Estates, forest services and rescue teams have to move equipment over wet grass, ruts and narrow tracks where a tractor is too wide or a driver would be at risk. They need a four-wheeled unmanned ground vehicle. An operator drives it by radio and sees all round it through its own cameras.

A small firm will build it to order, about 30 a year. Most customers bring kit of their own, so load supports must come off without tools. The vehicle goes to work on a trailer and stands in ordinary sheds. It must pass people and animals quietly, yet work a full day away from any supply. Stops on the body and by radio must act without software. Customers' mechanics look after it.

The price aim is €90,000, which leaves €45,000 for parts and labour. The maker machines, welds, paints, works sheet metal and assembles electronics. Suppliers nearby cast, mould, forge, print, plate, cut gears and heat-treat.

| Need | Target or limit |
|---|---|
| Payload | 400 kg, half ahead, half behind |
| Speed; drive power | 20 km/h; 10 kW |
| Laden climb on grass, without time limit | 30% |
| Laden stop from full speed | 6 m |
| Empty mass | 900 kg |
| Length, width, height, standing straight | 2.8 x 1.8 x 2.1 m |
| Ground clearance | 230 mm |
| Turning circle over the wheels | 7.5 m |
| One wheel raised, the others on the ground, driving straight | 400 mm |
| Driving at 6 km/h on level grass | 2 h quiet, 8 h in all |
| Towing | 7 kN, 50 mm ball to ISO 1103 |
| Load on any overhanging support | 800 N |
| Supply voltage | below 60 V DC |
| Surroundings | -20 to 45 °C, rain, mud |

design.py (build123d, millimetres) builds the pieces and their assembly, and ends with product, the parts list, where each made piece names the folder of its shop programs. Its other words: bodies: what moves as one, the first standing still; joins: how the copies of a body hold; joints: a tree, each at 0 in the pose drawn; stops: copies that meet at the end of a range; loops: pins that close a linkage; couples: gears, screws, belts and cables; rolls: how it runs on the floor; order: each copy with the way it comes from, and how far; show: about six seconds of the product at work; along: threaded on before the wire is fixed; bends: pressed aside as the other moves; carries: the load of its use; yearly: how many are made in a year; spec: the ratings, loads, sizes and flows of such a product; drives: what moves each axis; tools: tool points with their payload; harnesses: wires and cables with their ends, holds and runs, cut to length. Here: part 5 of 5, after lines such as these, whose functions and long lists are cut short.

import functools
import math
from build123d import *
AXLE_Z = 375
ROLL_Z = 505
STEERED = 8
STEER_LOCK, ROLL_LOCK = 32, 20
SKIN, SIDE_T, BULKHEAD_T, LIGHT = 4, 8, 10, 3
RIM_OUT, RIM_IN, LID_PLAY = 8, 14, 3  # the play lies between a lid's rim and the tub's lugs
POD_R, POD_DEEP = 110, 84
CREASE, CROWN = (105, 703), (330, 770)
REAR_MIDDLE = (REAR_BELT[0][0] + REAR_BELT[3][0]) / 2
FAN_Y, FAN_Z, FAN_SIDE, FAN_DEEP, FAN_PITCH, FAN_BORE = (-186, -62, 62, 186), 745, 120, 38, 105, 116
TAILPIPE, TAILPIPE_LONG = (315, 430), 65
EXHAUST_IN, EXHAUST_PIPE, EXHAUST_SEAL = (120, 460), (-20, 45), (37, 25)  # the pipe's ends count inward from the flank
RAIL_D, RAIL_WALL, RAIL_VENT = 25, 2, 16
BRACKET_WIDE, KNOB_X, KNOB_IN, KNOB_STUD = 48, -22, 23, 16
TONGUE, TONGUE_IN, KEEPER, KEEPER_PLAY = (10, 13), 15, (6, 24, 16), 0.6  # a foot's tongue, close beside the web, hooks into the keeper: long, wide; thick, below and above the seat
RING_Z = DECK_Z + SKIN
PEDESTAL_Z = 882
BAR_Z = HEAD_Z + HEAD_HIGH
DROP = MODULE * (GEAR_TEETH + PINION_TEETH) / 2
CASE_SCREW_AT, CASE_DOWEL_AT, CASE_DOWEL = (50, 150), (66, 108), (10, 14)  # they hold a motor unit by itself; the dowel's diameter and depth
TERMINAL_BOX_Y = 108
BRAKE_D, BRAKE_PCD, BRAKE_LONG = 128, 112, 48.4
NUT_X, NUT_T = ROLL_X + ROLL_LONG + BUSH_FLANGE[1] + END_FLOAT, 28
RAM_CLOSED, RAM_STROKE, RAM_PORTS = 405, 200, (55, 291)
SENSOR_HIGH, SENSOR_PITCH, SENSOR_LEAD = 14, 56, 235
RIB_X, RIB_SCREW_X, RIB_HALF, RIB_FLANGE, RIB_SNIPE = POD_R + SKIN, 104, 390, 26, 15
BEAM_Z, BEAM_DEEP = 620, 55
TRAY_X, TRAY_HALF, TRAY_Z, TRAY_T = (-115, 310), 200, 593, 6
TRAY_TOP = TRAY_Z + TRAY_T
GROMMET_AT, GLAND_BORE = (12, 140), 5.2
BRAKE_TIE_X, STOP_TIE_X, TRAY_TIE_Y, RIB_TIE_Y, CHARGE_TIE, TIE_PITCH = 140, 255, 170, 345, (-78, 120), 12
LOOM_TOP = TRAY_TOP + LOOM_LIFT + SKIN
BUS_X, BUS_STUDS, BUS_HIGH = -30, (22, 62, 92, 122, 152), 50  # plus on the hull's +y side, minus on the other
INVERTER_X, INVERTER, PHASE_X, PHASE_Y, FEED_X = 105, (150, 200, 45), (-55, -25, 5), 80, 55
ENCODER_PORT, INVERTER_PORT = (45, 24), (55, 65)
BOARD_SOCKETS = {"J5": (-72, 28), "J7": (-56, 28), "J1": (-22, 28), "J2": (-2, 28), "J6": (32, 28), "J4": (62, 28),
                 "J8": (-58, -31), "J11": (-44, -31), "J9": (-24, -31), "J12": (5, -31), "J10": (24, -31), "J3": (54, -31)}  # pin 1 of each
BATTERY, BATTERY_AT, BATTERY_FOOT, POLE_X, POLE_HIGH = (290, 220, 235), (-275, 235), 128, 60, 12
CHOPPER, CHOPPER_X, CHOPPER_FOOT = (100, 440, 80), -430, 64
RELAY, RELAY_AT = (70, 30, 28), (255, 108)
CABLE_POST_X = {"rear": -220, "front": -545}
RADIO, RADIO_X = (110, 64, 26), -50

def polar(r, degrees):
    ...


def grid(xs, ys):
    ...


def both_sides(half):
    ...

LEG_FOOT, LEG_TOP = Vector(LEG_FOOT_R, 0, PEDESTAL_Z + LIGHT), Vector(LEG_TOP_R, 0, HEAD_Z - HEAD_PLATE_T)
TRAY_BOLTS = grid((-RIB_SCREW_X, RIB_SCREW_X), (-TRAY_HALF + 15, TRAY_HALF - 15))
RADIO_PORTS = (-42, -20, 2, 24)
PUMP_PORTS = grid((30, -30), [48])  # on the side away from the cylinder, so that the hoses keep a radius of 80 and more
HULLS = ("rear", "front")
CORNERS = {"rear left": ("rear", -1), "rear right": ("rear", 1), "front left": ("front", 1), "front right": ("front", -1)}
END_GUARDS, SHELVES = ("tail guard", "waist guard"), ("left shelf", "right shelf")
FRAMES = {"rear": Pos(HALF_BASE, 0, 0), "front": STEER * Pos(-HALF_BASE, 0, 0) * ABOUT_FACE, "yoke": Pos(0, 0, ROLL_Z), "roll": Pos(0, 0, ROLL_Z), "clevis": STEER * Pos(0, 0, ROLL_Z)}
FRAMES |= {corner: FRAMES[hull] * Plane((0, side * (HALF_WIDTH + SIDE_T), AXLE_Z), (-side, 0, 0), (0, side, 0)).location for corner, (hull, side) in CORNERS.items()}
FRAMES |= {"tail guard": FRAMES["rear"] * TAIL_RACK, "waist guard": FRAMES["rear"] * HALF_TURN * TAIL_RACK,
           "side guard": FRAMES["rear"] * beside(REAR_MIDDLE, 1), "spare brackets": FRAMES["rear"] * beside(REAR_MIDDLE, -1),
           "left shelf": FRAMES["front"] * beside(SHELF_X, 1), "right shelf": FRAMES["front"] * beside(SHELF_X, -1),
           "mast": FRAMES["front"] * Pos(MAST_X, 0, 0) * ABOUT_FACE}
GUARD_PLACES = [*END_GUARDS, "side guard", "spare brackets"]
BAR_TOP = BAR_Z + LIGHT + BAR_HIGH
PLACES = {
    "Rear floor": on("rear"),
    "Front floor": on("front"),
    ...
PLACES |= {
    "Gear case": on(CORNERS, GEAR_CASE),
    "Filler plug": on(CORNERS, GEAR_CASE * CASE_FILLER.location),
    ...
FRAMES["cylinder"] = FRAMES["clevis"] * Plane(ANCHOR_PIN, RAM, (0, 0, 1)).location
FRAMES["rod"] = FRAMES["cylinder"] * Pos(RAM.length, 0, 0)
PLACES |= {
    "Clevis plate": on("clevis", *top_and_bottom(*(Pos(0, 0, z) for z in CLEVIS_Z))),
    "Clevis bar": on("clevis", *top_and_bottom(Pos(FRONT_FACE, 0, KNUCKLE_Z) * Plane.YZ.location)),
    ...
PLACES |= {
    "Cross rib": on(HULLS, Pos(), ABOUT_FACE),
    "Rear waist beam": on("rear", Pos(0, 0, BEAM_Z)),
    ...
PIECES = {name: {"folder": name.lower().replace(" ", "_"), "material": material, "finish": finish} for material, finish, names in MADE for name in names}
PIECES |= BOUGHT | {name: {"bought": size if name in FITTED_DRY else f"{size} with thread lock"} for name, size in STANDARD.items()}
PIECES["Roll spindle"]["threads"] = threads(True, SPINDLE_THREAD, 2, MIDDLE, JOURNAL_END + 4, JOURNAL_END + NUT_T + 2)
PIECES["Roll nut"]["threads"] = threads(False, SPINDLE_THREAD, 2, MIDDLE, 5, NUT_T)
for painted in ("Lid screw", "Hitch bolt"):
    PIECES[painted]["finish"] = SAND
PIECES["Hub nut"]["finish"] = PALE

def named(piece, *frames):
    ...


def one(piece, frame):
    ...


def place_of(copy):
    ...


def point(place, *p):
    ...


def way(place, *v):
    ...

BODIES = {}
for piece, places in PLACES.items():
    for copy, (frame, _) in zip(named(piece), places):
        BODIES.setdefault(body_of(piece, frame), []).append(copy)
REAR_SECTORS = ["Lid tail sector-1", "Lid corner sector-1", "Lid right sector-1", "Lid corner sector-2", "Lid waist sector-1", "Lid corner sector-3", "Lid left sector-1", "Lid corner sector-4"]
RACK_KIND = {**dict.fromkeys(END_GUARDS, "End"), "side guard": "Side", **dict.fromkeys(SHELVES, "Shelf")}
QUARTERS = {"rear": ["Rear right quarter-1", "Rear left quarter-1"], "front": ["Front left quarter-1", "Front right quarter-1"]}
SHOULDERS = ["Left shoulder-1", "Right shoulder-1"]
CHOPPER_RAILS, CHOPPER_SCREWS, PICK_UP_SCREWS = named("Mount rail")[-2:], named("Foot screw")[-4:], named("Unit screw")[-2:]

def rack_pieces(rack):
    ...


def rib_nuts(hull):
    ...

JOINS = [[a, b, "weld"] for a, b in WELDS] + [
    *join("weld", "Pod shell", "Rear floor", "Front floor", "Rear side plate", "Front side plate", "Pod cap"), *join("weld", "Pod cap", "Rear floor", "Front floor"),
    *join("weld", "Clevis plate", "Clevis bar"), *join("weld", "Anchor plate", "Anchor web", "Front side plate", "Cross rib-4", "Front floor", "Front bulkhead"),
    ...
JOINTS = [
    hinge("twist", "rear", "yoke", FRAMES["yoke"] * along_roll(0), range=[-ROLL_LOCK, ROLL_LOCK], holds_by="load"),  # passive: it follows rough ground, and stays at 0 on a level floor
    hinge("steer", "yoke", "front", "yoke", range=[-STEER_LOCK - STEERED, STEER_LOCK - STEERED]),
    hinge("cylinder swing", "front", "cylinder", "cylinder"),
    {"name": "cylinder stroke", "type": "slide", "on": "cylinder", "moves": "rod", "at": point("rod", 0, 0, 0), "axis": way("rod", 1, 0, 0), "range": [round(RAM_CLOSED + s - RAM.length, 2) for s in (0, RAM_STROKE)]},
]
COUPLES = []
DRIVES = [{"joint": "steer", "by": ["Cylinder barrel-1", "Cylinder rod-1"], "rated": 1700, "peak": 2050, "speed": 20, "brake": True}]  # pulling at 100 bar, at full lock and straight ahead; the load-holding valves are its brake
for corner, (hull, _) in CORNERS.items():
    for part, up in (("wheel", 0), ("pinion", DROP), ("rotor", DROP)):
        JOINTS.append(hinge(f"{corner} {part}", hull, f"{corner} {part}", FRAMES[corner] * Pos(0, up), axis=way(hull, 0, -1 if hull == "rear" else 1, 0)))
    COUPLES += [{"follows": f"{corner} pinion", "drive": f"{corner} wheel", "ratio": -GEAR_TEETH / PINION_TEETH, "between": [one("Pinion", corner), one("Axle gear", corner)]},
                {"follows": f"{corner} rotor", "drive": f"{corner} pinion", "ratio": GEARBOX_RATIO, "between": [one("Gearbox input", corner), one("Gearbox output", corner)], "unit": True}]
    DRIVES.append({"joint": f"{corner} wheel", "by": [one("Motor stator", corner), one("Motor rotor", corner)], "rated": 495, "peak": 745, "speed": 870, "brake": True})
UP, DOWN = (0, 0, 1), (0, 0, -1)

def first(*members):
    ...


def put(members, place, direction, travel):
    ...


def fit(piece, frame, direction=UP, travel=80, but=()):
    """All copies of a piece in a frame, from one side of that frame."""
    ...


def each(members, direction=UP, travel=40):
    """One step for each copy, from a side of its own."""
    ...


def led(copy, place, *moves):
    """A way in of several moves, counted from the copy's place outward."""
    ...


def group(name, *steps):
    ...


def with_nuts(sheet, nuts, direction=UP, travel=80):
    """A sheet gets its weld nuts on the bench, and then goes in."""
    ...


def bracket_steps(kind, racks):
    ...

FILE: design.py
def tub_steps(hull, *stiffeners):
    title, corners = hull.title(), [corner for corner in CORNERS if corner.startswith(hull)]
    return [first(f"{title} floor-1"), fit("Mount rail", hull, UP, 300, CHOPPER_RAILS), fit("Cable post", hull, UP, 300), *(step for rib, nuts in rib_nuts(hull) for step in with_nuts(rib, nuts, UP, 300)),
            *(put(side, hull, (0, y, 0), 60) for side, y in zip(named(f"{title} side plate"), (1, -1))), *(put(panel, hull, (1, y, -0.5), 100) for panel, y in zip(QUARTERS[hull], (1, -1))),
            *each(named("Nose plate", hull)), *each(named("Splash plate", hull) + named("Tank well", hull), UP, 300), *each(named("Well end", hull), (0, 1, 0), 300), *stiffeners,
            fit(f"{title} bulkhead", hull, (-1, 0, 0)), fit(f"{title} waist beam", hull), put(named("Pod shell", *corners), hull, DOWN, 150),
            *(step for corner in corners for step in with_nuts(one("Pod cap", corner), named("Weld nut", corner), DOWN, 150)), put(f"{title} rim-1", hull, UP, 50), fit("Lid seat", hull),
            *(step for lug, nut in zip(named(f"{title} lid lug"), named("Weld nut", hull)) for step in with_nuts(lug, [nut])), *each(named("Lashing ring", hull) + named("Strap hook", hull) + named("Vent cowl", hull))]


def drive_steps(corner):
    """Each cup is pressed into the housing and each cone onto the axle; here they go in as pairs"""
    def unit(*pieces):
        return [one(piece, corner) for piece in pieces]

    return [
        group(f"{corner} motor unit", first(one("Gear case", corner)), fit("Case dowel", corner), put(unit("Gearbox housing", "Gearbox output", "Gearbox input"), corner, DOWN, 80), fit("Gearbox screw", corner, DOWN, 170),
              fit("Pinion", corner), fit("Pinion washer", corner), fit("Pinion bolt", corner), put(unit("Motor stator", "Motor rotor"), corner, DOWN, 60), fit("Motor screw", corner, DOWN, 200),
              put(unit("Brake body", "Brake disc"), corner, DOWN, 60), fit("Brake screw", corner, DOWN), fit("Filler plug", corner, (0, 1, 0), 30)),
        led(f"@{corner} motor unit", corner, (0, 0, -RIM_IN - 2), (0, POD_R + 10, 0), (0, 0, -CASE_DOWEL[1]), (0, 380, 0)), fit("Case screw", corner),
        group(f"{corner} axle", first(one("Axle", corner)), fit("Axle gear", corner, UP, 300)), group(f"{corner} hub", first(one("Hub", corner)), fit("Hub stud", corner, DOWN)),
        group(f"{corner} cartridge", first(one("Bearing housing", corner)), put(unit("Outer cup", "Outer cone"), corner, UP, 60), fit("Bearing spacer", corner, DOWN, 150), put(unit("Inner cup", "Inner cone"), corner, DOWN, 60),
              fit("Hub seal", corner), put(f"@{corner} axle", corner, DOWN, 280), put(f"@{corner} hub", corner, UP, 120), fit("Hub washer", corner), fit("Hub nut", corner)),
        put(f"@{corner} cartridge", corner, UP, 100), fit("Housing screw", corner),
    ]


def wheel_steps(corner):
    """The tyre goes on with a tyre changer, by way of the rim's well"""
    return [group(f"{corner} adapter", first(one("Wheel adapter", corner)), fit("Wheel stud", corner, DOWN)), put(f"@{corner} adapter", corner, UP, 80), fit("Adapter nut", corner),
            group(f"{corner} tyre and wheel", first(one("Wheel", corner)), fit("Tyre", corner, UP, 220)), put(f"@{corner} tyre and wheel", corner, UP, 200), fit("Wheel nut", corner)]


def fork_steps(k):
    """A fork is welded, bored through both plates, and pinned to its bearing; it finds its own place on the bulkhead."""
    plates, washers, screws = (named(piece)[2 * k - 2:2 * k] for piece in ("Clevis plate", "Knuckle washer", "King pin screw"))
    return [group(f"fork {k}", first(f"Clevis bar-{k}"), *each(plates[:1]), *each(plates[1:], DOWN)), *each(washers[:1], UP, 10), *each(washers[1:], UP, 10), put(f"@fork {k}", "clevis", (-1, 0, 0), 150),
            *each([f"King pin-{k}"], UP, 80), *each(screws), *each([f"King pin cap-{k}", f"Cap bolt-{k}"], UP, 32)]

def rack_steps(rack):
    near, far, rails = rack_pieces(rack)
    return [group(rack, first(near), put(rails, rack, (0, -1, 0), 60), put(far, rack, (0, -1, 0), 80)), led(f"@{rack}", rack, (TONGUE[0] + 2, 0, 0), (0, 0, 60)),
            *(led(knob, rack, (0, 0, KNOB_STUD + 0.3), (60, 0, 0), (0, 0, 400)) for knob in named("Star knob", rack))]


ORDER = [
    *tub_steps("rear", *each(["Hitch backing-1"], DOWN)), fit("Stop block", "roll", (-1, 0, 0)), *each(named("Stop buffer"), UP, 25),
    group("roll housing", first("Roll housing-1"), *each(named("Roll bush"), DOWN, 80), *each(["Grease nipple-2"])), put("@roll housing", "roll", (-1, 0, 0), 320), fit("Roll housing screw", "roll", (1, 0, 0), 250), led("Grease nipple-1", "roll", (0, 0, 15), (100, 0, 0), (0, 0, 200)),
    group("yoke", first("Yoke plate-1"), fit("Roll spindle", "yoke", (1, 0, 0)), fit("Yoke arm", "yoke", (-1, 0, 0)), *each(named("Lever ear"), (-1, 0, 0)), *each(named("Stop post") + ["Cable bung-1"]), *each(["Roll seal-1"], UP, 320),
          *(put([race, ball], place_of(race), UP, 60) for race, ball in zip(named("Knuckle race"), named("Knuckle ball"))), *fork_steps(1), *fork_steps(2)),
    put("@yoke", "roll", (-1, 0, 0), 360), led("Roll nut-1", "roll", (NUT_T + 4, 0, 0), (0, 0, 300)), fit("Nut set screw", "yoke"),
    group("front tub", *tub_steps("front", group("anchor", first("Anchor plate-2"), fit("Anchor web", "clevis"), *each(["Anchor plate-1"])), put("@anchor", "clevis", UP, 300)), fit("Corner gusset", "front", (-1, 0, 0)),
          put(["Cylinder barrel-1", "Cylinder rod-1"], "cylinder", (1, 0, 0), 520), fit("Cylinder pin", "clevis"), fit("Cylinder pin screw", "clevis"), put("Cylinder gaiter-1", "cylinder", (1, 0, 0), 280)),
    put("@front tub", "roll", (-1, 0, 0), 200), *(led(screw, "front", (BEAM_DEEP + 45, 0, 0), (0, 0, 300)) for screw in reversed(named("Fork screw"))), fit("Cylinder pin", "yoke", UP, 60), fit("Cylinder pin screw", "yoke", UP, 20),
    fit("Angle sensor", "clevis"), fit("Sensor screw", "clevis"), group("magnet", first("Magnet arm-1"), fit("Sensor magnet", "yoke", DOWN)), put("@magnet", "yoke", UP, 60), fit("Magnet arm screw", "yoke"),
    *each(["Cable gland-1", "Cable bung-2"]), led("Gland nut-1", "front", (BEAM_DEEP + 15, 0, 0), (0, 0, 150)),
    *(step for corner in CORNERS for step in drive_steps(corner)), *each(named("Drain plug")),
    group("hitch", first("Hitch plate-1"), fit("Hitch tongue", "rear", (1, 0, 0)), *(put(copy, "rear", (1, 0, 0.3), 100) for copy in named("Hitch gusset")), *each(["Hitch cover-1"]), fit("Tow ball", "rear"), fit("Tow ball nut", "rear", DOWN)),
    put("@hitch", place_of("Hitch plate-1"), UP, 60), *each(named("Hitch bolt"), UP, 30), *each(named("Hitch nut"), UP, 20),
    *(step for hull in HULLS for piece, side in (("Stop button", UP), ("Switch nut", UP), ("Stop contacts", DOWN)) for step in each([one(piece, hull)], side)),
    *each(["Charge socket-1"]), *(led(copy, place_of("Isolator-1"), (0, 0, -70), (0, 300, 0)) for copy in ("Socket nut-1", "Isolator-1")), *each(["Switch nut-3"], UP, 50),
    *each([*named("Release socket"), *named("Gland nut")[-2:]]), *each(named("Fan", "rear") + named("Fan screw", "rear"), UP, 50),
    *(led(pack, place_of(pack), (0, -12, 0), (0, 0, 400)) for pack in named("Battery")), fit("Foot screw", "rear", UP, 30), fit("Engine mount", "front"),
    group("generator", first("Generator set-1"), *each(["Exhaust clamp-1"], DOWN)), put("@generator", "front", UP, 400), fit("Power pack", "front", UP, 400), fit("Foot screw", "front", UP, 20, CHOPPER_SCREWS),
    group("silencer", first("Silencer back-1"), *each(named("Silencer nut") + ["Exhaust pipe-1"]), put(named("Silencer baffle"), place_of("Silencer box-1"), UP, 40),
          *(put(copy, place_of("Silencer box-1"), UP, 110) for copy in ("Silencer can-1", "Tailpipe-1", "Silencer box-1")), *each(["Exhaust seal-1"], UP, 70)),
    put("@silencer", place_of("Silencer box-1"), UP, 80), *(led(screw, place_of("Silencer box-1"), (0, 0, -30), (0, 320, 0)) for screw in named("Silencer screw")),
    *each(named("Well grommet")), *(fit(piece, "front", DOWN, 230) for piece in ("Tank pad", "Fuel tank", "Belly plate", "Belly screw")), *each(["Fuel valve-1"], UP, 210), *each(PICK_UP_SCREWS),
    *each(named("Equipment tray"), UP, 150), *(fit(piece, "rear", UP, 150) for piece in ("Power tray", "Main fuse", "Converter", "Contactor", "Stop relay")),
    *(fit(piece, hull, UP, 150, PICK_UP_SCREWS) for hull in HULLS for piece in ("Tray standoff", "Grommet", "Distribution block", "Inverter", "Unit screw", "Lacing frame", "Tray screw", "Board standoff", "Controller board", "Board screw")),
    fit("Rear gasket", "rear"), fit("Front gasket", "front"),
    group("rear lid", first("Rear lid rim-1"), *(put(sector, "rear", UP, 150) for sector in REAR_SECTORS), fit("Lid crown", "rear"), *bracket_steps("Guard", GUARD_PLACES),
          *each(["Lid socket-1", "Gland nut-2"])),
    put("@rear lid", "rear", UP, 200), *each(named("Lid washer", "rear") + named("Lid screw", "rear")),
    group("front lid", first("Front lid rim-1"), fit("Fan wall", "front"), *with_nuts("Front deck-1", named("Weld nut", "mast"), UP, 200), *(put(side, "front", (0, y, 1), 150) for side, y in zip(SHOULDERS, (1, -1))),
          *(put(copy, "front", (x, y, 0.6), 100) for piece, x in (("Nose cheek", 1), ("Waist cheek", 0)) for copy, y in zip(named(piece), (1, -1))), fit("Vent hood", "front", (-1, 0, 0), 250),
          *bracket_steps("Shelf", SHELVES), fit("Lid catch", "front"), put(["Air baffle-1", *CHOPPER_RAILS], "front", DOWN, 200), fit("Deck screw", "front"),
          fit("Fan", "front", (1, 0, 0)), fit("Fan screw", "front", (1, 0, 0)), fit("Brake chopper", "front", DOWN, 200), put(CHOPPER_SCREWS, "front", DOWN, 100)),
    put("@front lid", "front", UP, 250), *each(named("Lid washer", "front") + named("Lid screw", "front")), *each(["Fuel filler-1"], UP, 320), *each([*named("Filler screw"), "Fuel cap-1"]),
    group("crossbar", first("Crossbar-1"), fit("Head cap", "mast", DOWN), fit("Antenna", "mast"), put(named("Gland nut")[3:5], "mast", DOWN, 40)),
    group("camera head", first("Camera head-1"), *each(named("Camera")), *each(named("Camera nut"), UP, 20)),
    group("mast", first("Mast ring-1"), fit("Mast pedestal", "mast"), *(put(leg, "mast", UP, 60) for leg in named("Mast leg")), fit("Head plate", "mast"), fit("Radio", "mast", DOWN), fit("Radio screw", "mast", DOWN),
          *each(["Cable gland-2"]), {"put": ["Gland nut-3"], "path": [way(place_of("Gland nut-3"), 0, 0, 14), way("mast", -90, 0, 0), [0, 0, -100]]}, put("@camera head", "mast", UP, 60), put("@crossbar", "mast", UP, 60), fit("Head screw", "mast")),
    put("@mast", "mast", UP, 100), fit("Ring screw", "mast"),
    *(step for rack in RACK_KIND for step in rack_steps(rack)), fit("Star knob", "spare brackets"),
    *(step for corner in CORNERS for step in wheel_steps(corner)),
]

# 51.2 V, 150 A (300 A peak): two batteries in series through the main fuse, isolator and contactor to the rear block; up to 95 A of it cross the joint to the front block,
#     which the generator feeds with 63 A through a contactor of its own. Each block feeds its inverter (up to 110 A) and its hull's fans; the front one also the pump (35 A)
#     and the chopper (70 A), which holds the bus under 58 V. The inverters hold the sum to what batteries, generator and chopper give or take.
#     On the blocks' plus studs the 25 mm2 leads have fuses of 150 A, the 16 mm2 leads of 100 A and the pump's of 60 A.
#     The charging socket lies between isolator and contactor, so it also starts a vehicle whose batteries are flat.
# 24 V, 7 A (9.5 A while the brakes pull off): the converter, from the battery side through the isolator's second pole, to the rear board (J1, 10 A fuse), and by the link cable (J2) to the front one.
# SAFE, 24 V, 5 A: on each board behind both stop buttons and the stop relay (J6, J2), which the radio holds while the operator's stop is out and the link is up.
#     It feeds the brakes, the contactor, the pump's relay and the valves, and as ENABLE (2 A fuse) the inverters, the generator's run input and the fuel valve.
#     So the key or any stop cuts both sources, the ignition and the petrol by wire.
# AUX, 24 V, 2 A fuse on each board: radio. 5 V, 0.5 A: made on each board, for its controller and the angle sensor (J9).
# Each motor: one channel of its hull's inverter, by three phase leads and an encoder cable. Each brake: a low-side output of its hull's board (J4, J5).
#     Without ENABLE, an inverter shorts the phases of a motor that turns faster than 3000 rpm, so that a stop at speed or a tow can't drive the bus up.
#     For towing, 24 V from outside at a hull's release socket (J8) lifts its two brakes through diodes, with the vehicle dead.
# Contactor: rear J7. Pump and valves: front J7. Fuel valve: front J11. Generator: front J12. Batteries' CAN: rear J12. Radio, with its cameras and aerials: rear J10.
# The boards are alike, so J9 and J11 stay empty in the rear hull, and J1 and J10 in the front one.

CORNER_LENGTHS = {"phase U": [110, 105], "phase V": [115, 105], "phase W": [115, 110], "encoder": [285], "brake": [270, 180]}
HULL_LENGTHS = {"inverter plus": [175], "inverter minus": [175], "inverter control": [210]}
FREE_LENGTHS = {f"{place} {lead}": lengths for places, leads in ((CORNERS, CORNER_LENGTHS), (HULLS, HULL_LENGTHS)) for place in places for lead, lengths in leads.items()} | {
    "rear brake release": [255, 175], "front brake release": [285, 175], "front stop button": [270, 195], "rear stop button": [265, 47], "stop relay": [210],
    "fuse link 1": [190], "fuse link 2": [190], "battery plus": [215], "isolator to contactor": [350], "contactor to block": [151, 65], "battery minus": [155, 66],
    "converter plus": [545], "converter minus": [105, 66], "charge plus": [180], "charge minus": [560, 250, 280], "battery link": [395], "battery monitor": [245, 220, 260],
    "rear fan": [315, 220], "24 V supply": [105, 220, 155], "contactor coil": [100, 220, 265], "waist": [127, 625, 415, 195, 195, 195, 195, 88, 380, 88, 380],
    "generator plus": [345, 65], "generator minus": [455, 65], "pump plus": [295, 66], "pump minus": [165, 66], "chopper": [66, 255, 66, 255, 170],
    "valves": [280, 220, 150], "generator control": [395, 220, 245], "angle sensor": [225, 590, 220, 270], "fan 1": [85], "fan 2": [85], "fan 3": [85], "fan 4": [85],
    "fuel valve": [120, 150], "piston side hose": [425], "rod side hose": [440], "fuel hose": [360, 315], "lid socket": [305, 220, 75, 170, 135], "mast cable": [195, 335],
    "antenna-1 lead": [1200], "antenna-1 GNSS lead": [1215], "camera-3 lead": [950], "camera-4 lead": [960],
    "antenna-2 lead": [1200], "antenna-2 GNSS lead": [1215], "camera-1 lead": [970], "camera-2 lead": [950],
}
HARNESSES, LENGTHS = [], {}
OUTWARD, INWARD = (1, 0, 0), (-1, 0, 0)
STUD_Z, INVERTER_TOP = TRAY_TOP + BUS_HIGH, TRAY_TOP + INVERTER[2]
HULLS_FITTED = named("Board screw")[-1]


def end(copy, place, by, spot, out, row=None):
    return {"on": copy, "by": by, "at": point(place, *spot), "out": way(place, *Vector(out).normalized())} | ({"row": way(place, *row)} if row else {})


def own_end(copy, by, spot, out, row=None):
    return end(copy, place_of(copy), by, spot, out, row)


def socket(hull, ref):
    return {"board": one("Controller board", hull), "ref": ref, "keyed": "coloured housing and lead length"}


def over_socket(hull, ref, back=0, high=48):
    """A point above a board's socket, from which its wires come down."""
    return point(place_of(one("Controller board", hull)), BOARD_SOCKETS[ref][0] + 4, BOARD_SOCKETS[ref][1] + back, high)


def block_stud(hull, k, side, out=INWARD):
    return end(one("Distribution block", hull), hull, "ring M8", (BUS_X, side * BUS_STUDS[k], STUD_Z), out, UP)


def tie(copy, place, spot, along):
    return {"tie": copy, "at": point(place, *spot), "along": way(place, *along)}


def gland(copy):
    return {"by": copy, "at": point(place_of(copy), 0, 0, 3), "along": way(place_of(copy), *UP)}


def via(place, *spots):
    return [point(place, *spot) for spot in spots]


def laced(hull, y, d):
    """A lead of this diameter is tied to the nearest bridge of the lacing frame on its way from the waist."""
    return tie(one("Lacing frame", hull), hull, (-RIB_SCREW_X, TIE_PITCH * round(y / TIE_PITCH), LOOM_TOP + d / 2 + 0.2), OUTWARD)


def tray_edge(hull, side):
    return tie(one("Equipment tray", hull), hull, (STOP_TIE_X, side * TRAY_TIE_Y, TRAY_TOP + 3), (0, 1, 0))


def over_inverter(hull, y):
    """Light leads cross the block between its studs and are taped to the inverter's lid."""
    return [laced(hull, y, 5), point(hull, BUS_X, y, STUD_Z + 4), {"by": "tape", "on": one("Inverter", hull), "at": point(hull, INVERTER_X, y, INVERTER_TOP + 2.6), "along": way(hull, *OUTWARD)}]


def run(name, holds, start, stations, finish):
    """Ends and holds with their free lengths; the holds are named as they come."""
    steps = [start, next(LENGTHS[name], 0)]
    for station in stations:
        if isinstance(station, dict):
            holds[f"hold {len(holds) + 1}"] = station
            steps += [f"hold {len(holds)}", next(LENGTHS[name], 0)]
        else:
            steps.append(station)
    return [*steps, finish]


def harness(name, start, stations, finish, wires=(), cable=None, after=HULLS_FITTED):
    """One run from end a to end b. A wire is (net, size and colour, amps), from pin to pin of the same number."""
    holds = {}
    LENGTHS[name] = iter(FREE_LENGTHS.get(name, ()))
    steps = run(name, holds, "a", stations, "b")
    laid = {"name": name, "after": after, "ends": {"a": start, "b": finish}, "holds": holds, "runs": [{"via": steps, "cover": "twisted"} if len(wires) > 1 and not cable else steps]}
    if cable:
        cores = [[net, str(pin), str(pin), colour, amps] for pin, (net, colour, amps) in enumerate(wires, 1)]
        laid["cables"] = [{"kind": cable[0], "d": cable[1], "from": "a", "to": "b"} | ({"cores": cores} if cores else {})]
    else:
        laid["wires"] = [[net, f"a.{pin}", f"b.{pin}", size, amps] for pin, (net, size, amps) in enumerate(wires, 1)]
    HARNESSES.append(laid)


def heavy(plus, mm2, amps, net=None):
    return [(net or ("+48V" if plus else "0V"), f"{mm2} mm2 silicone {'red' if plus else 'black'}", amps)]


def can_cores(supply, amps):
    return [(supply, "brown", amps), ("GND", "blue", amps), ("CANH", "white", 0.05), ("CANL", "black", 0.05)]


POLES = {1: "plus", -1: "minus"}
CAN_CABLE, COAX = ("4x0.25 screened twisted-pair cable", 4.8), ("coax RG316", 2.5)
FAN_LEAD = [("+48V", "AWG22 red", 1.3), ("0V", "AWG22 black", 1.3)]
RADIO_CORES = [*can_cores("AUX", 0.5), ("RUN+", "grey", 0.05), ("RUN-", "pink", 0.05)]
ENCODER_CORES = [(net, colour, 0.05) for net, colour in zip(("+5V", "GND", "SIN+", "SIN-", "COS+", "COS-", "TEMP+", "TEMP-"), ("brown", "white", "green", "yellow", "grey", "pink", "blue", "red"))]

for corner, (hull, side) in CORNERS.items():
    motor, inverter, aside = one("Motor stator", corner), one("Inverter", hull), (0, side, 0)
    for k, (phase, x, colour) in enumerate(zip("UVW", PHASE_X, ("yellow", "green", "blue"))):
        harness(f"{corner} phase {phase}", own_end(motor, "lead", (side * 22 * (1 - k), TERMINAL_BOX_Y, -64), (0, 1, 0)), [tie(one("Lacing frame", hull), hull, (18 + 26 * k, side * TRAY_BOLTS[-1][1], LOOM_TOP + 3.5), (-0.447, 0.894 * side, 0))],
                own_end(inverter, "ring M6", (x, side * PHASE_Y, BUS_HIGH), aside, UP), [(phase, f"10 mm2 silicone {colour}", 55)])
    harness(f"{corner} encoder", own_end(motor, "lead", (0, TERMINAL_BOX_Y, -34), (0, 1, 0)), via(hull, (45, side * 280, 655), (135, side * 225, 640)),
            own_end(inverter, "M12 8", (ENCODER_PORT[0], side * (INVERTER[1] / 2 + 8), ENCODER_PORT[1]), aside), ENCODER_CORES, ("8x0.14 screened cable", 5.8))
    ref, stage = ("J4", 1) if side > 0 else ("J5", 2)
    x, y = GROMMET_AT
    harness(f"{corner} brake", end(one("Brake body", corner), hull, "lead", (0, side * 62, AXLE_Z + DROP + BRAKE_D / 2), UP),
            [*via(hull, (5, side * 100, TRAY_Z - 20), (x, side * y, TRAY_Z - 6), (x, side * y, TRAY_TOP + 8), (x + 30, side * TRAY_TIE_Y, TRAY_TOP + 14)), tie(one("Equipment tray", hull), hull, (BRAKE_TIE_X, side * TRAY_TIE_Y, TRAY_TOP + 2.2), OUTWARD),
             *via(hull, (185, side * 150, TRAY_TOP + 8), (215, side * 100, TRAY_TOP + 50))], socket(hull, ref), [(f"BRAKE{stage}", "AWG18 red", 1.25), (f"OUT{stage}", "AWG18 black", 1.25)])

for hull in HULLS:
    inverter = one("Inverter", hull)
    for side, pole in POLES.items():
        harness(f"{hull} inverter {pole}", block_stud(hull, 0, side, OUTWARD), [], own_end(inverter, "ring M8", (FEED_X, side * BUS_STUDS[0], BUS_HIGH), INWARD, UP), heavy(side > 0, 25, 110))
    harness(f"{hull} inverter control", own_end(inverter, "Micro-Fit 2x2", (*INVERTER_PORT, BUS_HIGH), UP, OUTWARD), via(hull, (195, 64, 700), (260, 60, 685)), socket(hull, "J3"), can_cores("ENABLE", 0.1), CAN_CABLE)
    harness(f"{hull} brake release", own_end(one("Release socket", hull), "Micro-Fit 2", (0, 0, -20), DOWN, OUTWARD),
            [tray_edge(hull, -1), *via(hull, (262, -125, 625), (280, -80, 662))], socket(hull, "J8"), [("RELEASE+", "AWG22 red", 2.5), ("RELEASE-", "AWG22 black", 2.5)])

# Stop loop
STOP_LOOP = [(net, f"AWG18 {colour}", 5) for net, colour in (("LOOP_IN", "orange"), ("SAFE", "yellow"), ("LOOP_OUT", "violet"), ("+24V", "red"))]
REAR_BUTTON, FRONT_BUTTON = (own_end(contacts, "screw", (0, 0, -47), DOWN, OUTWARD) | {"pitch": 7} for contacts in named("Stop contacts"))
harness("front stop button", FRONT_BUTTON, [tray_edge("front", 1), *via("front", (STOP_TIE_X, 110, 635), (240, 60, 668))], socket("front", "J6"), STOP_LOOP)
harness("rear stop button", REAR_BUTTON, [tray_edge("rear", 1)], own_end("Stop relay-1", "screw", (0, RELAY[1] / 2, 8), (0, 1, 0), OUTWARD) | {"pitch": 5},
        [(net, *wire[1:]) for net, wire in zip(("LOOP_IN", "STOP_A", "STOP_B", "+24V"), STOP_LOOP)])
harness("stop relay", own_end("Stop relay-1", "screw", (10, 0, RELAY[2]), UP, OUTWARD) | {"pitch": 5}, via("rear", (255, 88, 705), (235, 52, 700)), socket("rear", "J6"), STOP_LOOP)

# Battery circuit
POLE_Z = BATTERY[2] + POLE_HIGH
for pack, side, net in zip(named("Battery"), POLES, ("MID_A", "MID_B")):
    harness(f"fuse link {pack[-1]}", own_end(pack, "ring M8", (-side * POLE_X, 0, POLE_Z), (0, -1, 0), UP), [], own_end("Main fuse-1", "ring M8", (0, side * 31, 25), (0, side, 0), UP), heavy(True, 50, 150, net))
harness("battery plus", own_end("Battery-1", "ring M8", (POLE_X, 0, POLE_Z), (0, 1, 0), UP), via("rear", (-235, 360, 655)), own_end("Isolator-1", "ring M8", (-20, 12, -50), (0, 1, 0), DOWN), heavy(True, 50, 150, "BAT"))
harness("isolator to contactor", own_end("Isolator-1", "ring M8", (20, 12, -50), (0, 1, 0), DOWN), via("rear", (-282, 330, 660), (-262, 230, 672)), own_end("Contactor-1", "ring M8", (0, 16, 55), (0, 1, 0), UP), heavy(True, 50, 150, "KEYED"))
harness("contactor to block", own_end("Contactor-1", "ring M8", (0, -16, 55), (1, 0.5, 0), UP), [laced("rear", 120, 12)], block_stud("rear", 3, 1), heavy(True, 50, 150))
harness("battery minus", own_end("Battery-2", "ring M8", (-POLE_X, 0, POLE_Z), (-1, -1, 0), UP), [laced("rear", -132, 12)], block_stud("rear", 3, -1), heavy(False, 50, 150))
harness("converter plus", own_end("Isolator-1", "ring M4", (-20, -15, -50), INWARD, DOWN), via("rear", (-245, 425, 580), (-270, 365, 615), (-300, 290, 632), (-298, 120, 640), (-298, 0, 645)),
        own_end("Converter-1", "lead", (-37, 30, 15), INWARD), [("TAP", "AWG14 red", 6)])
harness("converter minus", own_end("Converter-1", "lead", (37, -35, 15), OUTWARD), [laced("rear", -96, 4)], block_stud("rear", 2, -1), [("0V", "AWG14 black", 6)])
harness("charge plus", own_end("Charge socket-1", "lead", (9, 0, -30), DOWN), via(place_of("Charge socket-1"), (24, 25, -88)), own_end("Isolator-1", "ring M8", (20, -15, -50), (0, -1, 0), DOWN), heavy(True, 50, 100, "KEYED"))
harness("charge minus", own_end("Charge socket-1", "lead", (-9, 0, -30), DOWN),
        [*via("rear", (-215, 400, 480), (-160, 390, 600), (-88, 320, 612)), *(tie("Equipment tray-1", "rear", (*spot, TRAY_TOP + 6.4), (0, 1, 0)) for spot in both_sides([CHARGE_TIE])), *via("rear", (-76, -215, 608), (-52, -262, 632))],
        block_stud("rear", 4, -1, (0, -1, 0)), heavy(False, 50, 100))
harness("battery link", own_end("Battery-1", "Micro-Fit 2x2", (-112, -70, BATTERY[2]), UP, OUTWARD), via("rear", (-392, 120, 672), (-405, 0, 640), (-392, -120, 672)),
        own_end("Battery-2", "Micro-Fit 2x2", (112, -70, BATTERY[2]), UP, OUTWARD), can_cores("ENABLE", 0.05), CAN_CABLE)
harness("battery monitor", own_end("Battery-1", "Micro-Fit 2x2", (112, -70, BATTERY[2]), UP, OUTWARD), [*via("rear", (-170, 120, 700), (-165, 55, 685)), *over_inverter("rear", 29), *via("rear", (200, 22, 700), (262, 12, 685))],
        socket("rear", "J12"), can_cores("ENABLE", 0.1), CAN_CABLE)
harness("rear fan", own_end("Fan-5", "lead", (FAN_SIDE / 2, 35, 30), OUTWARD), [tie("Cross rib-2", "rear", (-RIB_SCREW_X, -RIB_TIE_Y, TRAY_Z + 2), OUTWARD), *via("rear", (-60, -325, 605), (-45, -230, 612))],
        own_end("Distribution block-1", "Micro-Fit 2", (-8, -162.5, 22), (0, -1, 0), OUTWARD), FAN_LEAD)
harness("24 V supply", own_end("Converter-1", "lead", (37, 20, 15), OUTWARD), [*over_inverter("rear", -48), over_socket("rear", "J1", 20)], socket("rear", "J1"),
        [("VIN", "AWG16 red", 9.6), ("GND", "AWG16 black", 9.6)])
harness("contactor coil", own_end("Contactor-1", "lead", (32, 0, 20), OUTWARD), [*over_inverter("rear", 46), *via("rear", (190, 35, 660), (200, 0, 700), (220, -42, 680))], socket("rear", "J7"),
        [("SAFE", "AWG18 red", 0.3), ("OUT3", "AWG18 black", 0.3)])

# Through the centre joint: two power cores and the link cable, whose stop loop is crossed
LENGTHS["waist"] = iter(FREE_LENGTHS.get("waist", ()))
WAIST_HOLDS = {f"{hull} fork": {"at": point(hull, -160, 0, 598), "along": way(hull, *Vector(0.1, 0, 1).normalized())} for hull in HULLS}
LINK_CORES = [("+24V", 1, 1, "red", 5), ("GND", 2, 2, "blue", 5), ("CANH", 3, 3, "white", 0.05), ("CANL", 4, 4, "black", 0.05), ("LOOP_OUT>LOOP_IN", 5, 6, "violet", 5), ("LOOP_IN>LOOP_OUT", 6, 5, "orange", 3.7)]
HARNESSES.append({
    "name": "waist", "after": HULLS_FITTED, "holds": WAIST_HOLDS,
    "ends": {f"{hull} {pole}": block_stud(hull, 1, side) for hull in HULLS for side, pole in POLES.items()} | {f"{hull} link": socket(hull, "J2") for hull in HULLS},
    "runs": [{"via": run("waist", WAIST_HOLDS, "rear fork", [tie(one("Cable post", hull), hull, (CABLE_POST_X[hull], 0, ROLL_Z), OUTWARD) for hull in HULLS], "front fork"), "cover": "braid"},
             *(run("waist", WAIST_HOLDS, f"{hull} fork", via(hull, (-145, side * 25, 655), (-104, side * 56, 664)), f"{hull} {pole}") for hull in HULLS for side, pole in POLES.items()),
             *(run("waist", WAIST_HOLDS, f"{hull} fork", [laced(hull, 0, 9), *via(hull, (60, 0, 654), (175, 5, 684))], f"{hull} link") for hull in HULLS)],
    "wires": [["+48V", "rear plus.1", "front plus.1", "25 mm2 silicone red", 95], ["0V", "rear minus.1", "front minus.1", "25 mm2 silicone black", 95]],
    "cables": [{"kind": "6x1 screened robot cable", "d": 8.8, "from": "rear link", "to": "front link", "cores": [[net, str(a), str(b), colour, amps] for net, a, b, colour, amps in LINK_CORES]}],
})

# Front hull
for side, y, generator_way, pump_way in ((1, 0, [(-260, 124, 660)], [(-140, -40, 555), (-134, 40, 580), (-145, 84, 630)]), (-1, -40, [(-320, 55, 640), (-240, -30, 612), (-170, -112, 635)], [(-155, -105, 595)])):
    harness(f"generator {POLES[side]}", own_end("Generator set-1", "ring M6", (-130, y, 230), OUTWARD, UP), [*via("front", *generator_way), laced("front", side * BUS_STUDS[3], 8)], block_stud("front", 3, side), heavy(side > 0, 16, 63))
    harness(f"pump {POLES[side]}", own_end("Power pack-1", "ring M6", (113, side * 20, 145), OUTWARD, UP), [*via("front", *pump_way), laced("front", side * BUS_STUDS[2], 7)], block_stud("front", 2, side), heavy(side > 0, 10, 35))

# The chopper's plug is all that ties the lid to the tub
LENGTHS["chopper"] = iter(FREE_LENGTHS.get("chopper", ()))
CHOPPER_HOLDS = {"fork": {"at": point("front", -190, 0, 770), "along": way("front", *INWARD)}}
HARNESSES.append({
    "name": "chopper", "after": HULLS_FITTED, "holds": CHOPPER_HOLDS,
    "ends": {pole: block_stud("front", 4, side) for side, pole in POLES.items()} | {"plug": own_end("Brake chopper-1", "SB175", (CHOPPER[0] / 2, 0, 45), OUTWARD, (0, 1, 0))},
    "runs": [*(run("chopper", CHOPPER_HOLDS, pole, [laced("front", side * BUS_STUDS[4], 8), *via("front", (-138, side * 135, 695), (-140, side * 50, 755))], "fork") for side, pole in POLES.items()),
             run("chopper", CHOPPER_HOLDS, "fork", via("front", (-260, 0, 735)), "plug")],
    "wires": [[net, f"{pole}.1", f"plug.{pin}", size, amps] for pin, (side, pole) in enumerate(POLES.items(), 1) for net, size, amps in heavy(side > 0, 16, 70)],
})
harness("valves", own_end("Power pack-1", "Deutsch 4", (0, 13, 187), UP, OUTWARD), [*via("front", (-305, -105, 645), (-200, -62, 665)), *over_inverter("front", -48), over_socket("front", "J7", 20)], socket("front", "J7"),
        [("SAFE", "AWG18 red", 1.6), ("OUT3", "AWG18 black", 0.3), ("OUT4", "AWG18 green", 1.3), ("OUT5", "AWG18 white", 1.3)])
harness("generator control", own_end("Generator set-1", "M12 4", (-130, 40, 230), UP) | {"exit": way("front", 0.8, -0.6, 0)},
        [*via("front", (-250, 70, 680)), *over_inverter("front", 46), *via("front", (200, 28, 680), (262, 14, 678))], socket("front", "J12"), can_cores("ENABLE", 0.5), CAN_CABLE)
harness("angle sensor", own_end("Angle sensor-1", "lead", (*polar(16, SENSOR_LEAD), SENSOR_HIGH / 2), (*polar(1, SENSOR_LEAD), 0)),
        [*via("clevis", (-22, -60, 136), (-12, -135, 116)), gland("Cable gland-1"), *via("front", (-535, 135, 610), (-500, 60, 630), (-200, 40, 655)), *over_inverter("front", 37), *via("front", (200, 18, 700), (266, -15, 680))],
        socket("front", "J9") | {"fitted_in_place": True}, [("+5V", "brown", 0.02), ("ANGLE", "black", 0.01), ("GND", "blue", 0.02)], ("3x0.25 screened cable", GLAND_BORE))
for fan, y in zip(named("Fan", "front"), FAN_Y):
    harness(f"fan {fan[-1]}", own_end(fan, "lead", (38, 54, FAN_DEEP), UP), [], own_end("Brake chopper-1", "Micro-Fit 2", (-CHOPPER[0] / 2, y, 14), INWARD, (0, 1, 0)), FAN_LEAD, after=CHOPPER_SCREWS[-1])
harness("fuel valve", own_end("Fuel valve-1", "lead", (-15, 0, 45), INWARD),
        [{"by": "tape", "on": "Equipment tray-2", "at": point("front", TRAY_X[1] - 4, 20, TRAY_TOP + 2), "along": way("front", 0, 1, 0)}, *via("front", (312, -30, 630), (300, -42, 660))],
        socket("front", "J11"), [("ENABLE", "AWG22 red", 0.35), ("OUT6", "AWG22 black", 0.35)])
for name, port, x, crest in zip(("piston side hose", "rod side hose"), PUMP_PORTS, RAM_PORTS, ((-298, -167, 685), (-442, -135, 690))):
    harness(name, own_end("Power pack-1", "fitting", (*port, 140), UP), via("front", crest), own_end("Cylinder barrel-1", "fitting", (x, 0, 40), UP), cable=("black compact hydraulic hose EN 857 1SC DN6, 225 bar, least radius 75", 12))
harness("fuel hose", own_end("Fuel valve-1", "fitting", (26, 0, 21), OUTWARD), [*via("front", (275, 315, 588)), tie("Cross rib-3", "front", (RIB_SCREW_X, RIB_TIE_Y, TRAY_Z + 5.6), OUTWARD), *via("front", (-30, 330, 625), (-80, 250, 636))],
        own_end("Generator set-1", "fitting", (172, 55, 215), OUTWARD), cable=("black NBR fuel hose, bore 6", 11))

# Mast
LENGTHS["lid socket"] = iter(FREE_LENGTHS.get("lid socket", ()))
LID_HOLDS = {"fork": {"at": point("rear", 170, 37, 672), "along": way("rear", 0.8, 0, 0.6)}}
HARNESSES.append({
    "name": "lid socket", "after": HULLS_FITTED, "holds": LID_HOLDS,
    "ends": {"lid": own_end("Lid socket-1", "Micro-Fit 2x3", (0, 0, -20), DOWN, (0, 1, 0)), "board": socket("rear", "J10"), "coil": own_end("Stop relay-1", "screw", (-25, 0, RELAY[2]), UP, OUTWARD) | {"pitch": 5}},
    "runs": [{"via": run("lid socket", LID_HOLDS, start, stations, finish), "cover": "twisted"} for start, stations, finish in (
        ("lid", [*via("rear", (-300, 0, 690), (-200, 15, 700)), *over_inverter("rear", 37)], "fork"), ("fork", via("rear", (262, 28, 676)), "board"), ("fork", via("rear", (205, 85, 680)), "coil"))],
    "wires": [[net, f"lid.{pin}", f"board.{pin}" if pin <= 4 else f"coil.{pin - 4}", f"AWG22 {colour}", amps] for pin, (net, colour, amps) in enumerate(RADIO_CORES, 1)],
})
harness("mast cable", own_end("Radio-1", "lead", (RADIO[0] / 2, 0, 19), OUTWARD), [*via("mast", (120, 0, 836)), gland("Cable gland-2"), *via("roll", (185, 12, 392), (262, 3, 350))],
        own_end("Lid socket-1", "M12 8", (0, 0, 12), UP) | {"fitted_in_place": True, "after": "Ring screw-1"}, RADIO_CORES, ("6x0.14 screened robot cable", GLAND_BORE), "Head screw-1")
for side, antenna, cameras in ((-1, "Antenna-1", ("Camera-3", "Camera-4")), (1, "Antenna-2", ("Camera-1", "Camera-2"))):
    for k, (unit, x) in enumerate(zip((antenna, antenna, *cameras), RADIO_PORTS)):
        down_the_leg = via(FRAMES["mast"] * Pos(4 * k - 6, 0) * Rot(0, 0, side * 120), LEG_TOP + Vector(-1, 0, 8), (LEG_TOP + LEG_FOOT) / 2, LEG_FOOT) + via("mast", (x, side * 85, PEDESTAL_Z - 24))
        start = own_end(unit, "lead", (0, 0, -16), DOWN) if unit in cameras else own_end(unit, "lead", (4 * k - 2, -side * 8, -8.5), (0, -side, 0))
        in_the_head = [] if unit in cameras else via("mast", (4 * k - 2, side * 50, BAR_TOP - 12), (4 * k - 2, side * 10, BAR_Z))
        harness(f"{unit.lower()} {'GNSS lead' if k == 1 else 'lead'}", start, in_the_head + down_the_leg, own_end("Radio-1", "SMA", (x, -side * (RADIO[1] / 2 + 3), 19), (0, -side, 0)), cable=COAX, after="Head screw-1")

product = {
    "name": "Articulated four-wheel unmanned ground vehicle",
    "yearly": 30,
    "pieces": PIECES,
    "bodies": BODIES,
    "joins": JOINS,
    "joints": JOINTS,
    "stops": [{"joint": "twist", "at": ROLL_LOCK * sign, "between": [post, buffer]} for (post, sign), buffer in zip(grid(named("Stop post"), (1, -1)), named("Stop buffer"))],
    "bends": [["Cylinder gaiter-1", "Cylinder barrel-1"], ["Cylinder gaiter-1", "Cylinder rod-1"]],
    "loops": [{"between": ["rod", "yoke"], "at": point("rod", 0, 0, 0), "axis": [0, 0, 1]}],
    "couples": COUPLES,
    "drives": DRIVES,
    "rolls": {"along": [-1, 0, 0], "wheels": [[f"{corner} wheel", copy] for copy, (corner, _) in zip(named("Tyre"), PLACES["Tyre"])]},
    "tools": [{"on": "Lid crown-1", "at": point("rear", REAR_MIDDLE, 0, CROWN[1] + SKIN), "payload_kg": 200}, {"on": "Front deck-1", "at": point("front", 0, 0, RING_Z), "payload_kg": 200}],
    "carries": [{"on": ["Lid crown-1", *REAR_SECTORS], "newtons": 2000}, {"on": ["Front deck-1"], "newtons": 2000}],
    "harnesses": HARNESSES,
    "order": ORDER,
    "show": [{"move": {"steer": -STEERED}, "seconds": 0.6}, {"move": {"roll": 1200}, "seconds": 1.4},
             {"move": {"roll": 2000, "steer": -36}, "seconds": 1.6}, {"move": {"roll": 3200, "steer": 18}, "seconds": 2.8}],
    "spec": {"grams": 900000, "size": [None, None, 1890], "volts": 51.2, "watts": 10000, "use": "vehicle, outdoor", "celsius": [-20, 45],
             "flows": [{"of": "exhaust gas", "bar": 0.05, "bore": RAIL_D - 2 * RAIL_WALL - 1, "in": point(place_of("Exhaust pipe-1"), 0, 0, EXHAUST_PIPE[1] - 5),
                        "out": point(place_of("Tailpipe-1"), 0, TAILPIPE_LONG / 2 - 5, 0)}],
             "loads": [{"joint": "twist", "newton_metres": 4400}, {"on": "Tow ball-1", "newtons": 7000, "way": [1, 0, 0]}, {"on": "Shelf rail-3", "newtons": 800, "way": [0, 0, -1]}]},
}
